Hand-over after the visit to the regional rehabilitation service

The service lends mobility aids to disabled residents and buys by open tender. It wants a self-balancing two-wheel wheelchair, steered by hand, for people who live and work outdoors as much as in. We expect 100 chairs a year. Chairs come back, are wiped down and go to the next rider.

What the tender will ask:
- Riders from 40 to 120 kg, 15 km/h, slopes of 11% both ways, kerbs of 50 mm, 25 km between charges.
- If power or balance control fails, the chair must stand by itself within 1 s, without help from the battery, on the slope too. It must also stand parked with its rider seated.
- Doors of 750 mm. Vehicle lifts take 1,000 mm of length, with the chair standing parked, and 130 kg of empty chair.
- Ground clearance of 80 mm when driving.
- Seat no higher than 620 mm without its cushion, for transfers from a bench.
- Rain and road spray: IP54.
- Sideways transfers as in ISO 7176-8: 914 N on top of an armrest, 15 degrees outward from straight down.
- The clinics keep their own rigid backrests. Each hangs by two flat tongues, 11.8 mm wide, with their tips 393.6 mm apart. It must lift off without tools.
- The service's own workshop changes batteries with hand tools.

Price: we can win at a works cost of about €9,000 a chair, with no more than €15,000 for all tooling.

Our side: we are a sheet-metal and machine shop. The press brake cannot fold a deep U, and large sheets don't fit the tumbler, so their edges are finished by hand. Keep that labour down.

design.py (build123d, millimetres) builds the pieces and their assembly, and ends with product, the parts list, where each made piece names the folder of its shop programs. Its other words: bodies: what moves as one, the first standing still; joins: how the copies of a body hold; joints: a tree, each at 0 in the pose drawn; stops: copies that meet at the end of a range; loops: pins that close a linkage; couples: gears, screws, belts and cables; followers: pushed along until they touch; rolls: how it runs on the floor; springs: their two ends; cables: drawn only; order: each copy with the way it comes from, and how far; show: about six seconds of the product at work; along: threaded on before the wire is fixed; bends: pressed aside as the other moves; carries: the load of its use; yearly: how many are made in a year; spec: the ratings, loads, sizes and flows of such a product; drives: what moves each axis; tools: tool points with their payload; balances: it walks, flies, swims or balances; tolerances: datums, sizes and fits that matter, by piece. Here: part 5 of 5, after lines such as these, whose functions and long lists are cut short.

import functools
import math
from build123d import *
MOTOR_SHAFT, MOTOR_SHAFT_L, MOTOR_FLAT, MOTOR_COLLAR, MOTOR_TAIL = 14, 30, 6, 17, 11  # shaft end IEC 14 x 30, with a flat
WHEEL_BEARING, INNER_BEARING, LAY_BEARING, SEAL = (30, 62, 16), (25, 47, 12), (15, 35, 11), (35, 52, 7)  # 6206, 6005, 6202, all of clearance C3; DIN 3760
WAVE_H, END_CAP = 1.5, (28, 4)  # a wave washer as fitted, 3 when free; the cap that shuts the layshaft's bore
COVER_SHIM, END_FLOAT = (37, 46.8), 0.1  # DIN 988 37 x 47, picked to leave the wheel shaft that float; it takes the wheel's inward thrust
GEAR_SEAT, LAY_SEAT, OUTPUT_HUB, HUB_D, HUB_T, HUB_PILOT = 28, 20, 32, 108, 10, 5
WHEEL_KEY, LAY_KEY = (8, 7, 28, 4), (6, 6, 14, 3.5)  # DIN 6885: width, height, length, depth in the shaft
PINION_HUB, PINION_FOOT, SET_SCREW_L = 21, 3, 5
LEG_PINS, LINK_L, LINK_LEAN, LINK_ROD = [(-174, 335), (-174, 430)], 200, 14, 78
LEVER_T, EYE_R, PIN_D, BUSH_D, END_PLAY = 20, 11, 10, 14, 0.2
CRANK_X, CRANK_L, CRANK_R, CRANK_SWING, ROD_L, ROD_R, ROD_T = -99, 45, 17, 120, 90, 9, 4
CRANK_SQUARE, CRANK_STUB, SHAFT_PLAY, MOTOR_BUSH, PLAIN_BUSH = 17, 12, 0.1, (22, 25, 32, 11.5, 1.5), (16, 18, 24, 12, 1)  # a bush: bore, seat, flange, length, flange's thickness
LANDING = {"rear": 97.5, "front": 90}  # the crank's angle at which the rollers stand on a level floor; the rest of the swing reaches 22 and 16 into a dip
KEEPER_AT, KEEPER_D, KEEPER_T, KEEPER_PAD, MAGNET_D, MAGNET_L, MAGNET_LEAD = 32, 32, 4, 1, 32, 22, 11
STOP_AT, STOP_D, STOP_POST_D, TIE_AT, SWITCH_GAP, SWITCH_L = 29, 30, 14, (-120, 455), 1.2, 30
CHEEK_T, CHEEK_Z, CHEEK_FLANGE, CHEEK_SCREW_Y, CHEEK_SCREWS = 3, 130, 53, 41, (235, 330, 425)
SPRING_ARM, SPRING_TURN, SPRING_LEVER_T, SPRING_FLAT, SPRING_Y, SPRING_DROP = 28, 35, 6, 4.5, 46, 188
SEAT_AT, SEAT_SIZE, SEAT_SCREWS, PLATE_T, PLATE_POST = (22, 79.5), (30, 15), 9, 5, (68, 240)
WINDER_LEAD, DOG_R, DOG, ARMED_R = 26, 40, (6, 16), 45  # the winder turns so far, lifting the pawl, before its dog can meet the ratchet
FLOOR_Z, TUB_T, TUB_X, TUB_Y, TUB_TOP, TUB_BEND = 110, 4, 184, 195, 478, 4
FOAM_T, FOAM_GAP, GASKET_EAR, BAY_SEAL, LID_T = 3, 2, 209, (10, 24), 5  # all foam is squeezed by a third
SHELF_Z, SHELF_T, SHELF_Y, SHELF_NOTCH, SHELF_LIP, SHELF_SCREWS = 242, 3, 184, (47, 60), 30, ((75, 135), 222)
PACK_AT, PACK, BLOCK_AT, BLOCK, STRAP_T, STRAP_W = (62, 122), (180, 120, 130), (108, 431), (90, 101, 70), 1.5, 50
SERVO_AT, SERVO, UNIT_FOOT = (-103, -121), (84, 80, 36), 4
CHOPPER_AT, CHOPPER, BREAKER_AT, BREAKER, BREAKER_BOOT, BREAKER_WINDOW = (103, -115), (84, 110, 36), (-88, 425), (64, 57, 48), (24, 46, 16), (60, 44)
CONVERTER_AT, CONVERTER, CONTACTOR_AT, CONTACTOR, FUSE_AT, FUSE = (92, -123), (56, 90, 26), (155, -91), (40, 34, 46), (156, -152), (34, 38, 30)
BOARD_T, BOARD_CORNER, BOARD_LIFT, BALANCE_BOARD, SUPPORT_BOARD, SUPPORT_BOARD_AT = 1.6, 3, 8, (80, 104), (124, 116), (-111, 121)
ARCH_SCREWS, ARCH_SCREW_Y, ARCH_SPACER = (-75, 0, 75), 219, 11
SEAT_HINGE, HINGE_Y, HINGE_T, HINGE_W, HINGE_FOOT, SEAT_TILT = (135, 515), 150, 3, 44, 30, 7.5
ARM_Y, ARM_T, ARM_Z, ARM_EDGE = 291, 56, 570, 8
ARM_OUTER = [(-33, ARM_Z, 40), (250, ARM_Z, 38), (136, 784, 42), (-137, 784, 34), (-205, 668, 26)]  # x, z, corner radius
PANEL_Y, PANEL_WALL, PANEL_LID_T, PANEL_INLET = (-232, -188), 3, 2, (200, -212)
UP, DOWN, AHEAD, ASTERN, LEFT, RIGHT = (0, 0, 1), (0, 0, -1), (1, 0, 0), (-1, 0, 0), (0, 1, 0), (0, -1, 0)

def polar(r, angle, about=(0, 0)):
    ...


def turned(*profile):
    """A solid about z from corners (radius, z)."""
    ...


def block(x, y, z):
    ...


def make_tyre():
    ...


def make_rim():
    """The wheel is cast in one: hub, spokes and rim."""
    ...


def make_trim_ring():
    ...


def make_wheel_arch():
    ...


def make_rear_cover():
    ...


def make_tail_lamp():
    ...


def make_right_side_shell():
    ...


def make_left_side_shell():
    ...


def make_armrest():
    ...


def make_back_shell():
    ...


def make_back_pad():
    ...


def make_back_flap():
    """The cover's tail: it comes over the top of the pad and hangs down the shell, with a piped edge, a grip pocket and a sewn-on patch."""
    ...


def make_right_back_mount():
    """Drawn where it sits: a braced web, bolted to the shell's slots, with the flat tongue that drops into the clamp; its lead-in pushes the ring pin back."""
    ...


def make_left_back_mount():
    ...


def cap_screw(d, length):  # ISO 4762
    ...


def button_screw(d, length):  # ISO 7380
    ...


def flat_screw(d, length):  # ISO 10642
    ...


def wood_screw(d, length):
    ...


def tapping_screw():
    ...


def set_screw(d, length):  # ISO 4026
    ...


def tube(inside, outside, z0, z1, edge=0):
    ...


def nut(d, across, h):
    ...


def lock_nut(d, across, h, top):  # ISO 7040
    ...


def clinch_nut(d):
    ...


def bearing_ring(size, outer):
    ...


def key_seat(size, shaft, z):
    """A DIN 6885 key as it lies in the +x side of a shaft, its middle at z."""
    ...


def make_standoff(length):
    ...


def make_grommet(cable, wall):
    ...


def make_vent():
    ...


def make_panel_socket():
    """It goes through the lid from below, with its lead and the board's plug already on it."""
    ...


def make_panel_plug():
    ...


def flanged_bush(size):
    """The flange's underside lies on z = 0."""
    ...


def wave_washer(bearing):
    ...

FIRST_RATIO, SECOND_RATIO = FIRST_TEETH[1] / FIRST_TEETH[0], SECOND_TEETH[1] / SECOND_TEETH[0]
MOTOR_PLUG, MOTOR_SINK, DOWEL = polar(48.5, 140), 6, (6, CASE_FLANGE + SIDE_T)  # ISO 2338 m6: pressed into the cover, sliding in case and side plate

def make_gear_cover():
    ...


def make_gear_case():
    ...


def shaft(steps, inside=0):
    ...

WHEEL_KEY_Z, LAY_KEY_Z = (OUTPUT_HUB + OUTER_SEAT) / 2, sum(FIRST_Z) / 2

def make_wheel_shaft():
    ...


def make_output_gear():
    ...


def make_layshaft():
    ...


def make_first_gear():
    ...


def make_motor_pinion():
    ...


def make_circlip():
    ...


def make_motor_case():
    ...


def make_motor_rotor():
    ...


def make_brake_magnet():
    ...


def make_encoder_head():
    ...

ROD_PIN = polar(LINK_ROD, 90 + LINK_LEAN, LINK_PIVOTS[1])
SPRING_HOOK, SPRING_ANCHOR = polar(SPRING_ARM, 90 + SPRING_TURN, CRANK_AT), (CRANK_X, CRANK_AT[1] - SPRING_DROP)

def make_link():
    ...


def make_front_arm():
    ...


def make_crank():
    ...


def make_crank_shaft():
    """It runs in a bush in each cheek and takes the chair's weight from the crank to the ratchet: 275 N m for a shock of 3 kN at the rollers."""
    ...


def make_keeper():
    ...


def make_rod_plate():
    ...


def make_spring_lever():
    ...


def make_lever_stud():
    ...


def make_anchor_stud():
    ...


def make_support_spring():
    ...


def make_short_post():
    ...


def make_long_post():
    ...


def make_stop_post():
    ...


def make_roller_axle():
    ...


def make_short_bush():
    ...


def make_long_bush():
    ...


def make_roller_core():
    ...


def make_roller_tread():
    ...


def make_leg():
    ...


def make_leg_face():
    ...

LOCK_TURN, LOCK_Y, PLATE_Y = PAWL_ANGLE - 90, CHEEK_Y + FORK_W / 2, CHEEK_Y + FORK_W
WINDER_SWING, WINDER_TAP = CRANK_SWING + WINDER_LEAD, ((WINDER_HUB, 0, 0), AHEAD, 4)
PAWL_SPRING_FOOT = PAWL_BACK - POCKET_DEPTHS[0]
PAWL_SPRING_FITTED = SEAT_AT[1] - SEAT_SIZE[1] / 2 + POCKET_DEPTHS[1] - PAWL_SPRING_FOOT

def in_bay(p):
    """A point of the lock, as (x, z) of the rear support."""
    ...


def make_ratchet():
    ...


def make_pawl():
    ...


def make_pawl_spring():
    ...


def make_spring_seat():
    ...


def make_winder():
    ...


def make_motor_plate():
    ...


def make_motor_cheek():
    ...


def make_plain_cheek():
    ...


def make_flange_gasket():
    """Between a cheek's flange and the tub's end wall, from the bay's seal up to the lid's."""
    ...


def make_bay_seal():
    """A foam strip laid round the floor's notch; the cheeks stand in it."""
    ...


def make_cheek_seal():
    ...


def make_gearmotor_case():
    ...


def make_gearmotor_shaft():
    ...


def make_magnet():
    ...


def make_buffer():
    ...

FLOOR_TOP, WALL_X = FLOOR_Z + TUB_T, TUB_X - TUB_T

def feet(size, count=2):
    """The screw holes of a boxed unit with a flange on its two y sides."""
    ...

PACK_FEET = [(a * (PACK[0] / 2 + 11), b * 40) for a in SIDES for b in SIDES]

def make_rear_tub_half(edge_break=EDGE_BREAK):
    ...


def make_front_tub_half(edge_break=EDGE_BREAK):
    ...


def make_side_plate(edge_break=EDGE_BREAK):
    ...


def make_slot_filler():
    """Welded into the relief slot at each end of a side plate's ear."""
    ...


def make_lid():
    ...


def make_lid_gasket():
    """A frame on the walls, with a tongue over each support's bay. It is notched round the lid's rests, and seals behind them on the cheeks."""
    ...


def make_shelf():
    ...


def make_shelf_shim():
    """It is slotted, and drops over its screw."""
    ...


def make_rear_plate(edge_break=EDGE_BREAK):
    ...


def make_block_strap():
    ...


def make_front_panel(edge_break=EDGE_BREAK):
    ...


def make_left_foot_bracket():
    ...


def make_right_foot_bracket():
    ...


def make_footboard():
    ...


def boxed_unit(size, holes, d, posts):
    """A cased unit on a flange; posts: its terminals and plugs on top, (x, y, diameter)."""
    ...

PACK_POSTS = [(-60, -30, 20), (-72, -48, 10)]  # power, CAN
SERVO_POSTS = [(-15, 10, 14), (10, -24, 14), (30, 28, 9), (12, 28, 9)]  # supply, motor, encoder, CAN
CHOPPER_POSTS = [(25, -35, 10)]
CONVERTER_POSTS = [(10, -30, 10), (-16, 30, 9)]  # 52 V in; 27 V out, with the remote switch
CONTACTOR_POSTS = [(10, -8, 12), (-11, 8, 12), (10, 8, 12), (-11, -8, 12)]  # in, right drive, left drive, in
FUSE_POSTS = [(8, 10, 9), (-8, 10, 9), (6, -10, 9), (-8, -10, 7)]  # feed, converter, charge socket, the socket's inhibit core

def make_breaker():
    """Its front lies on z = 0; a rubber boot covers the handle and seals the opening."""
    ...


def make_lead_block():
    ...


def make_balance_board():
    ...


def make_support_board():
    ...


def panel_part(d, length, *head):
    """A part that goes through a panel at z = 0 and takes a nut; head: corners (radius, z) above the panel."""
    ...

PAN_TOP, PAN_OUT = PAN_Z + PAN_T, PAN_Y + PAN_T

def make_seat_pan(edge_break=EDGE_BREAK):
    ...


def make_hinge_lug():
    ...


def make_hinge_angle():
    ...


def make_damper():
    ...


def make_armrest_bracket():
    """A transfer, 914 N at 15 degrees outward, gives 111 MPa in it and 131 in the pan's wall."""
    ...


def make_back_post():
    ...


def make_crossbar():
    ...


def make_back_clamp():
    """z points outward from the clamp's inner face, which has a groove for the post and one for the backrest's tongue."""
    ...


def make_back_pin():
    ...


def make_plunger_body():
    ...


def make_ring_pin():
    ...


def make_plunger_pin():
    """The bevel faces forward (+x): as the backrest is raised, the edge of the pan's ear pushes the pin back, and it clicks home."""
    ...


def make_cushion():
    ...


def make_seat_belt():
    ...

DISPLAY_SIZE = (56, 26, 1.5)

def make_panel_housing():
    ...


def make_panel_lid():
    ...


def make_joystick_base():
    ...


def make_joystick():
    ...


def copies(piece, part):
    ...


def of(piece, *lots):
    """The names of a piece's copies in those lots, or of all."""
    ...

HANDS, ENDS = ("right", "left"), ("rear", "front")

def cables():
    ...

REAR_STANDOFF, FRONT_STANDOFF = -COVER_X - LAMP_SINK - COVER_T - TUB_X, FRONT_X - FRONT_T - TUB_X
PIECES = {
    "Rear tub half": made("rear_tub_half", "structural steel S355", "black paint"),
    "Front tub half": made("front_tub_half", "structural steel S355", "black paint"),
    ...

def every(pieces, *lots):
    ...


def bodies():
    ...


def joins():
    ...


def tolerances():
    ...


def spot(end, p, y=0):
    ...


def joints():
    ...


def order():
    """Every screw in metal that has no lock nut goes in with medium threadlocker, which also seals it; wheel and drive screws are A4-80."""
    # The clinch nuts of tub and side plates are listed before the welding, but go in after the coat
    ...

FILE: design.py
if __name__ == "__main__":
    assembly = Compound(children=[
        *copies("Rear tub half", make_rear_tub_half()),  # Rear tub half
        *copies("Front tub half", make_front_tub_half()),  # Front tub half
        *copies("Side plate", make_side_plate()),  # Side plate
        *copies("Slot filler", make_slot_filler()),  # Slot filler
        *copies("Lid", make_lid()),  # Lid
        *copies("Lid gasket", make_lid_gasket()),  # Lid gasket
        *copies("Shelf", make_shelf()),  # Shelf
        *copies("Rear plate", make_rear_plate()),  # Rear plate
        *copies("Block strap", make_block_strap()),  # Block strap
        *copies("Front panel", make_front_panel()),  # Front panel
        *copies("Left foot bracket", make_left_foot_bracket()),  # Left foot bracket
        *copies("Right foot bracket", make_right_foot_bracket()),  # Right foot bracket
        *copies("Footboard", make_footboard()),  # Footboard
        *copies("Wheel arch", make_wheel_arch()),  # Wheel arch
        *copies("Rear cover", make_rear_cover()),  # Rear cover
        *copies("Right side shell", make_right_side_shell()),  # Right side shell
        *copies("Left side shell", make_left_side_shell()),  # Left side shell
        *copies("Gear cover", make_gear_cover()),  # Gear cover
        *copies("Gear case", make_gear_case()),  # Gear case
        *copies("Wheel shaft", make_wheel_shaft()),  # Wheel shaft
        *copies("Output gear", make_output_gear()),  # Output gear
        *copies("Layshaft", make_layshaft()),  # Layshaft
        *copies("First gear", make_first_gear()),  # First gear
        *copies("Motor pinion", make_motor_pinion()),  # Motor pinion
        *copies("Motor cheek", make_motor_cheek()),  # Motor cheek
        *copies("Flange gasket", make_flange_gasket()),  # Flange gasket
        *copies("Plain cheek", make_plain_cheek()),  # Plain cheek
        *copies("Crank", make_crank()),  # Crank
        *copies("Crank shaft", make_crank_shaft()),  # Crank shaft
        *copies("Ratchet", make_ratchet()),  # Ratchet
        *copies("Pawl", make_pawl()),  # Pawl
        *copies("Pawl spring", make_pawl_spring()),  # Pawl spring
        *copies("Spring seat", make_spring_seat()),  # Spring seat
        *copies("Winder", make_winder()),  # Winder
        *copies("Motor plate", make_motor_plate()),  # Motor plate
        *copies("Keeper", make_keeper()),  # Keeper
        *copies("Rod plate", make_rod_plate()),  # Rod plate
        *copies("Spring lever", make_spring_lever()),  # Spring lever
        *copies("Lever stud", make_lever_stud()),  # Lever stud
        *copies("Anchor stud", make_anchor_stud()),  # Anchor stud
        *copies("Support spring", make_support_spring()),  # Support spring
        *copies("Short post", make_short_post()),  # Short post
        *copies("Long post", make_long_post()),  # Long post
        *copies("Stop post", make_stop_post()),  # Stop post
        *copies("Roller axle", make_roller_axle()),  # Roller axle
        *copies("Short bush", make_short_bush()),  # Short bush
        *copies("Long bush", make_long_bush()),  # Long bush
        *copies("Link", make_link()),  # Link
        *copies("Leg", make_leg()),  # Leg
        *copies("Leg face", make_leg_face()),  # Leg face
        *copies("Front arm", make_front_arm()),  # Front arm
        *copies("Seat pan", make_seat_pan()),  # Seat pan
        *copies("Hinge lug", make_hinge_lug()),  # Hinge lug
        *copies("Hinge angle", make_hinge_angle()),  # Hinge angle
        *copies("Armrest bracket", make_armrest_bracket()),  # Armrest bracket
        *copies("Armrest", make_armrest()),  # Armrest
        *copies("Back post", make_back_post()),  # Back post
        *copies("Crossbar", make_crossbar()),  # Crossbar
        *copies("Back clamp", make_back_clamp()),  # Back clamp
        *copies("Back pin", make_back_pin()),  # Back pin
        *copies("Panel housing", make_panel_housing()),  # Panel housing
        *copies("Panel lid", make_panel_lid()),  # Panel lid
        *copies("Balance board", make_balance_board()),  # Balance board
        *copies("Support board", make_support_board()),  # Support board
        *copies("Tyre", make_tyre()),  # Tyre
        *copies("Rim", make_rim()),  # Rim
        *copies("Trim ring", make_trim_ring()),  # Trim ring
        *copies("Wheel bearing inner ring", bearing_ring(WHEEL_BEARING, False)),  # Wheel bearing inner ring
        *copies("Wheel bearing outer ring", bearing_ring(WHEEL_BEARING, True)),  # Wheel bearing outer ring
        *copies("Shaft seal", turned((SEAL[0] / 2, 1), (SEAL[0] / 2 + 3, 1), (SEAL[0] / 2 + 3, 5), (SEAL[1] / 2 - 2, 5), (SEAL[1] / 2 - 2, 0), (SEAL[1] / 2, 0), (SEAL[1] / 2, SEAL[2]), (SEAL[0] / 2 + 1, SEAL[2]), (SEAL[0] / 2, 3))),  # Shaft seal
        *copies("Wheel key", key_seat(WHEEL_KEY, GEAR_SEAT, WHEEL_KEY_Z)),  # Wheel key
        *copies("Layshaft key", key_seat(LAY_KEY, LAY_SEAT, LAY_KEY_Z)),  # Layshaft key
        *copies("Cover shim", tube(*COVER_SHIM, 0, WAVE_H - END_FLOAT)),  # Cover shim
        *copies("Layshaft wave washer", wave_washer(LAY_BEARING)),  # Layshaft wave washer
        *copies("End cap", tube(0, END_CAP[0] + 0.04, 0, END_CAP[1], 0.4)),  # End cap
        *copies("Circlip", make_circlip()),  # Circlip
        *copies("Motor case", make_motor_case()),  # Motor case
        *copies("Motor rotor", make_motor_rotor()),  # Motor rotor
        *copies("Brake magnet", make_brake_magnet()),  # Brake magnet
        *copies("Brake disc", tube(MOTOR_TAIL + 0.01, 58, -10.8, -3.2)),  # Brake disc
        *copies("Encoder head", make_encoder_head()),  # Encoder head
        *copies("Encoder disc", tube(MOTOR_TAIL + 0.01, 24, -11, -4)),  # Encoder disc
        *copies("Gearmotor case", make_gearmotor_case()),  # Gearmotor case
        *copies("Gearmotor shaft", make_gearmotor_shaft()),  # Gearmotor shaft
        *copies("Holding magnet", make_magnet()),  # Holding magnet
        *copies("End switch", tube(0, 8, 0, SWITCH_L)),  # End switch
        *copies("Motor bush", flanged_bush(MOTOR_BUSH)),  # Motor bush
        *copies("Shaft bush", flanged_bush(PLAIN_BUSH)),  # Shaft bush
        *copies("Stop sleeve", tube(0.965 * STOP_POST_D, STOP_D, -LEVER_T / 2, LEVER_T / 2)),  # Stop sleeve
        *copies("Lever washer", tube(5.3, 15, 0, 1.2)),  # Lever washer
        *copies("Axle washer", tube(6.4, 18, 0, 1.6)),  # Axle washer
        *copies("Roller core", make_roller_core()),  # Roller core
        *copies("Roller tread", make_roller_tread()),  # Roller tread
        *copies("Servo drive", boxed_unit(SERVO, feet(SERVO, 4), 4.5, SERVO_POSTS)),  # Servo drive
        *copies("Brake chopper", boxed_unit(CHOPPER, feet(CHOPPER, 4), 4.5, CHOPPER_POSTS)),  # Brake chopper
        *copies("Battery pack", boxed_unit(PACK, PACK_FEET, 5.5, PACK_POSTS)),  # Battery pack
        *copies("Lead block", make_lead_block()),  # Lead block
        *copies("Converter", boxed_unit(CONVERTER, feet(CONVERTER), 4.5, CONVERTER_POSTS)),  # Converter
        *copies("Contactor", boxed_unit(CONTACTOR, feet(CONTACTOR), 4.5, CONTACTOR_POSTS)),  # Contactor
        *copies("Fuse box", boxed_unit(FUSE, feet(FUSE), 4.5, FUSE_POSTS)),  # Fuse box
        *copies("Breaker", make_breaker()),  # Breaker
        *copies("Panel socket", make_panel_socket()),  # Panel socket
        *copies("Panel plug", make_panel_plug()),  # Panel plug
        *copies("Shelf shim", make_shelf_shim()),  # Shelf shim
        *copies("Grommet", make_grommet(4, TUB_T)),  # Grommet
        *copies("Panel grommet", make_grommet(5, PANEL_WALL)),  # Panel grommet
        *copies("Blanking plug", turned((0, -CHEEK_T), (3.1, -CHEEK_T), (3.1, 0), (4.5, 0), (4.5, 1), (0, 1))),  # Blanking plug
        *copies("Vent", make_vent()),  # Vent
        *copies("Bay seal", make_bay_seal()),  # Bay seal
        *copies("Cheek seal", make_cheek_seal()),  # Cheek seal
        *copies("Block pad", block((-20, 20), (-40, 40), (BLOCK[2], BLOCK[2] + FOAM_T))),  # Block pad
        *copies("Keeper pad", tube(4.3, 12, 0, KEEPER_PAD)),  # Keeper pad
        *copies("Lid washer", tube(5.3, 15, 0, FOAM_GAP)),  # Lid washer
        *copies("Shelf prop", make_standoff(SHELF_Z - SHELF_T - FLOOR_TOP)),  # Shelf prop
        *copies("Clinch nut M4", clinch_nut(4)),  # Clinch nut M4
        *copies("Clinch nut M5", clinch_nut(5)),  # Clinch nut M5
        *copies("Clinch nut M6", clinch_nut(6)),  # Clinch nut M6
        *copies("Clinch nut M8", clinch_nut(8)),  # Clinch nut M8
        *copies("Rear standoff", make_standoff(REAR_STANDOFF)),  # Rear standoff
        *copies("Front standoff", make_standoff(FRONT_STANDOFF)),  # Front standoff
        *copies("Arch spacer", tube(5.3, 12, 0, ARCH_SPACER)),  # Arch spacer
        *copies("Tail lamp", make_tail_lamp()),  # Tail lamp
        *copies("Push button", panel_part(12, 12, (7, 0), (7, 1.5), (4.5, 2))),  # Push button
        *copies("Release button", panel_part(12, 12, (10, 0), (10, 9), (7, 9), (7, 2), (5, 2), (5, 4))),  # Release button
        *copies("Stop button", panel_part(12, 11, (8, 0), (8, 4), (5, 4), (5, 7), (12, 7), (12, 12), (8, 15))),  # Stop button
        *copies("Button nut", nut(12, 14, 3)),  # Button nut
        *copies("Charge socket", panel_part(20, 20, (14, 0), (14, 4), (12, 9))),  # Charge socket
        *copies("Switch nut", nut(8, 13, 4)),  # Switch nut
        *copies("Socket nut", nut(20, 24, 3)),  # Socket nut
        *copies("Joystick base", make_joystick_base()),  # Joystick base
        *copies("Joystick", make_joystick()),  # Joystick
        *copies("Joystick nut", nut(16, 19, 3)),  # Joystick nut
        *copies("Display", block(*((-v / 2, v / 2) for v in DISPLAY_SIZE[:2]), (-DISPLAY_SIZE[2], 0.5))),  # Display
        *copies("Damper", make_damper()),  # Damper
        *copies("Buffer", make_buffer()),  # Buffer
        *copies("Back shell", make_back_shell()),  # Back shell
        *copies("Back pad", make_back_pad()),  # Back pad
        *copies("Back flap", make_back_flap()),  # Back flap
        *copies("Right back mount", make_right_back_mount()),  # Right back mount
        *copies("Left back mount", make_left_back_mount()),  # Left back mount
        *copies("Ring pin body", make_plunger_body()),  # Ring pin body
        *copies("Ring pin", make_ring_pin()),  # Ring pin
        *copies("Plunger body", make_plunger_body()),  # Plunger body
        *copies("Plunger pin", make_plunger_pin()),  # Plunger pin
        *copies("Cushion", make_cushion()),  # Cushion
        *copies("Seat belt", make_seat_belt()),  # Seat belt
        *copies("Case screw", cap_screw(6, 25)),  # Case screw
        *copies("Motor screw", cap_screw(5, 20)),  # Motor screw
        *copies("Brake screw", cap_screw(4, 50)),  # Brake screw
        *copies("Encoder screw", cap_screw(3, 20)),  # Encoder screw
        *copies("Drive screw", cap_screw(8, 40)),  # Drive screw
        *copies("Foot screw", cap_screw(8, 30)),  # Foot screw
        *copies("Wheel screw", cap_screw(8, 25)),  # Wheel screw
        *copies("Arch screw", button_screw(5, 30)),  # Arch screw
        *copies("Sheet screw", button_screw(5, 10)),  # Sheet screw
        *copies("Shelf screw", button_screw(5, 12)),  # Shelf screw
        *copies("Hinge screw", button_screw(5, 8)),  # Hinge screw
        *copies("Lid screw", button_screw(5, 16)),  # Lid screw
        *copies("Unit screw", cap_screw(4, 10)),  # Unit screw
        *copies("Servo screw", cap_screw(4, 8)),  # Servo screw
        *copies("Post screw", button_screw(6, 12)),  # Post screw
        *copies("Wall screw", button_screw(6, 12)),  # Wall screw
        *copies("Long wall screw", button_screw(6, 14)),  # Long wall screw
        *copies("Belt screw", button_screw(6, 16)),  # Belt screw
        *copies("Plate screw", button_screw(4, 6)),  # Plate screw
        *copies("Lamp screw", button_screw(4, 16)),  # Lamp screw
        *copies("Cover screw", button_screw(4, 10)),  # Cover screw
        *copies("Shell screw", button_screw(4, 6)),  # Shell screw
        *copies("Panel screw", button_screw(4, 10)),  # Panel screw
        *copies("Set screw", set_screw(4, SET_SCREW_L)),  # Set screw
        *copies("Keeper screw", flat_screw(4, 16)),  # Keeper screw
        *copies("Lug screw", flat_screw(5, 16)),  # Lug screw
        *copies("Gearmotor screw", flat_screw(5, 12)),  # Gearmotor screw
        *copies("Damper screw", cap_screw(5, 12)),  # Damper screw
        *copies("Footboard screw", wood_screw(4, 20)),  # Footboard screw
        *copies("Armrest screw", wood_screw(5, 30)),  # Armrest screw
        *copies("Bracket screw", button_screw(8, 25)),  # Bracket screw
        *copies("Crossbar screw", button_screw(5, 30)),  # Crossbar screw
        *copies("Clamp screw", cap_screw(6, 16)),  # Clamp screw
        *copies("Board screw", button_screw(3, 6)),  # Board screw
        *copies("Panel lid screw", tapping_screw()),  # Panel lid screw
        *copies("Lock nut", lock_nut(6, 10, 5.2, 7)),  # Lock nut
        *copies("Back nut", lock_nut(8, 13, 6.8, 9.2)),  # Back nut
        *copies("Bracket nut", lock_nut(8, 13, 6.8, 9.2)),  # Bracket nut
        *copies("Dowel", shaft([(DOWEL[0], 0, DOWEL[1])])),  # Dowel
        *copies("Dog", shaft([(DOG[0], 0, DOG[1])])),  # Dog
        *copies("Board standoff", tube(3, 4.2, 0, BOARD_LIFT)),  # Board standoff
        *copies("Panel insert", tube(4, 5, -6, 0)),  # Panel insert
        *copies("Cover bearing inner ring", bearing_ring(INNER_BEARING, False)),  # Cover bearing inner ring

        *copies("Cover bearing outer ring", bearing_ring(INNER_BEARING, True)),  # Cover bearing outer ring
        *copies("Layshaft bearing inner ring", bearing_ring(LAY_BEARING, False)),  # Layshaft bearing inner ring
        *copies("Layshaft bearing outer ring", bearing_ring(LAY_BEARING, True)),  # Layshaft bearing outer ring
    ])

ON_FLOOR = {f"{end} support": LANDING[end] for end in ENDS}
DOG_MEETS = {f"{end} winder": WINDER_SWING - LANDING[end] for end in ENDS}
product = {
    "name": "Self-balancing two-wheel wheelchair",
    "yearly": 100,
    "pieces": PIECES,
    "bodies": bodies(),
    "joins": joins(),
    "tolerances": tolerances(),
    "joints": joints(),
    "loops": [{"between": ["leg", "lower link"], "at": spot("rear", LEG_PINS[0]), "axis": list(LEFT)}, {"between": ["rear rod", "upper link"], "at": spot("rear", ROD_PIN), "axis": list(LEFT)},
              {"between": ["front rod", "front arm"], "at": spot("front", ROD_PIN), "axis": list(LEFT)}],
    "couples": [couple for hand in HANDS for couple in (
        {"follows": f"{hand} layshaft", "drive": f"{hand} wheel", "ratio": -SECOND_RATIO, "between": every("Layshaft, Output gear", hand)},
        {"follows": f"{hand} rotor", "drive": f"{hand} layshaft", "ratio": -FIRST_RATIO, "between": every("Motor pinion, First gear", hand)})],
    "stops": [*({"joint": f"{end} support", "at": angle, "between": every(pair, end)} for end in ENDS for angle, pair in ((0, "Keeper, Holding magnet"), (CRANK_SWING, "Crank, Stop sleeve"))),
              {"joint": "seat springing", "at": 0, "between": ["Hinge lug-1", "Lid-1"]}, {"joint": "seat springing", "at": SEAT_TILT, "between": ["Seat pan-1", "Buffer-1"]},
              {"joint": "back shell", "at": 0, "between": ["Right back mount-1", "Back clamp-1"]}, {"joint": "backrest fold", "at": 0, "between": ["Crossbar-1", "Seat pan-1"]}, {"joint": "backrest fold", "at": 90, "between": ["Back clamp-1", "Seat pan-1"]}],
    "followers": [{"joint": f"{end} pawl", "between": every("Pawl, Ratchet, Winder", end), "toward": -1} for end in ENDS],
    "springs": [spring for end in ENDS for spring in (
        {"copy": of("Support spring", end)[0], "from": ["chassis", spot(end, SPRING_ANCHOR, -SPRING_Y)], "to": [f"{end} crank", spot(end, SPRING_HOOK, -SPRING_Y)]},
        {"copy": of("Pawl spring", end)[0], "from": [f"{end} pawl", spot(end, in_bay((SEAT_AT[0], PAWL_SPRING_FOOT)), LOCK_Y)], "to": ["chassis", spot(end, in_bay((SEAT_AT[0], PAWL_SPRING_FOOT + PAWL_SPRING_FITTED)), LOCK_Y)]})],
    "bends": [[rubber, "Seat pan-1"] for rubber in every("Damper, Buffer")],
    "drives": [*({"joint": f"{hand} wheel", "by": every("Motor case, Motor rotor", hand), "rated": 61, "peak": 168, "speed": 1180, "brake": True} for hand in HANDS),
               *({"joint": f"{end} winder", "by": every("Gearmotor case, Gearmotor shaft", end), "rated": 7, "peak": 10, "speed": 360, "brake": False} for end in ENDS)],  # 10 N m at the bridges' limit of 3.5 A
    "balances": True,
    "rolls": {"along": list(AHEAD), "wheels": [[f"{hand} wheel", of("Tyre", hand)[0]] for hand in HANDS]},
    "tools": [{"on": "Seat pan-1", "at": [0, 0, PAN_TOP], "payload_kg": 120}],
    "carries": [{"on": ["Seat pan-1"], "newtons": 1180}],
    # 52 V, 120 A, 200 A for 10 s: two lithium packs (58.8 V full), each through an 80 A pole of the breaker, then the contactor, and on to each wheel's servo drive (40 A, 100 A peak), which feeds its motor
    #   and reads its encoder and Hall sensors. Peak torque at 15 km/h takes 71 A from each pack. The breaker's handle is reached through the front panel, and makes the chair dead; there is no fuse to change.
    #   What full packs refuse in braking goes into the chopper, from 60 V. The packs report by CAN, and the chair slows and beeps before they, or the chopper, reach a limit.
    #   Each 9 mm cable is a twisted pair of 6 mm2, or a motor's three 6 mm2; the minus cores meet on a bar beside the contactor's terminals
    # 52 V, 10 A: from the fuse box to the charge socket, whose inhibit pin forbids driving, and to the converter, which floats the lead blocks at 27 V while the chair is on.
    # 24 V, 10 A: two lead blocks, in series through the breaker's third pole. On the support board a relay, pulled in by the power button and held by either controller, switches the chair on.
    #   Behind it, each branch that leaves a board for lamps, panel, switches or the other board has a self-resetting fuse.
    # 24 V, 8 A, through a second relay whose coil hangs on the stop switch: two bridges (3.5 A) for the support motors, the two holding magnets (0.15 A each), the two brakes (0.8 A each) and the contactor's coil (0.2 A).
    # 24 V, 1.1 A: by the link cable to the balance board, which switches the tail lamps, makes 5 V for joystick and display, reads the power button and commands both servo drives by CAN.
    # On a stop, or when 24 V fails, without software: the magnets let go and the springs throw both supports to the floor in 0.1 s, where the pawls hold them; a capacitor keeps each brake open for 0.3 s;
    #   the drives make their safe stop, and the contactor drops after 1 s. The gearmotors take no part in this: they only lift the pawls and wind the supports back, and then return, which the "armed" switches report.
    # The brakes are released for pushing by holding both guarded buttons: through the controller while the chair is on, straight from the lead blocks while it is off.
    "cables": cables(),
    "order": order(),
    "show": [{"move": {"joystick": 12, "roll": 400, "seat springing": 4}, "seconds": 1.8}, {"move": {"joystick": 0, "seat springing": 0, **ON_FLOOR}, "seconds": 0.6}, {"move": DOG_MEETS, "seconds": 0.6},
             {"move": {**dict.fromkeys(ON_FLOOR, 0), **dict.fromkeys(DOG_MEETS, WINDER_SWING)}, "seconds": 1.2}, {"move": dict.fromkeys(DOG_MEETS, 0), "seconds": 0.6}],
    "spec": {"size": [None, 670, None], "grams": 115000, "volts": 52, "ip": 54,
             "loads": [{"on": "Armrest-1", "newtons": 914, "way": [0, *polar(1, 255)], "at": [0, ARM_T / 2 - ARM_Y, ARM_OUTER[2][1]]}]},  # a transfer, as in ISO 7176-8
}
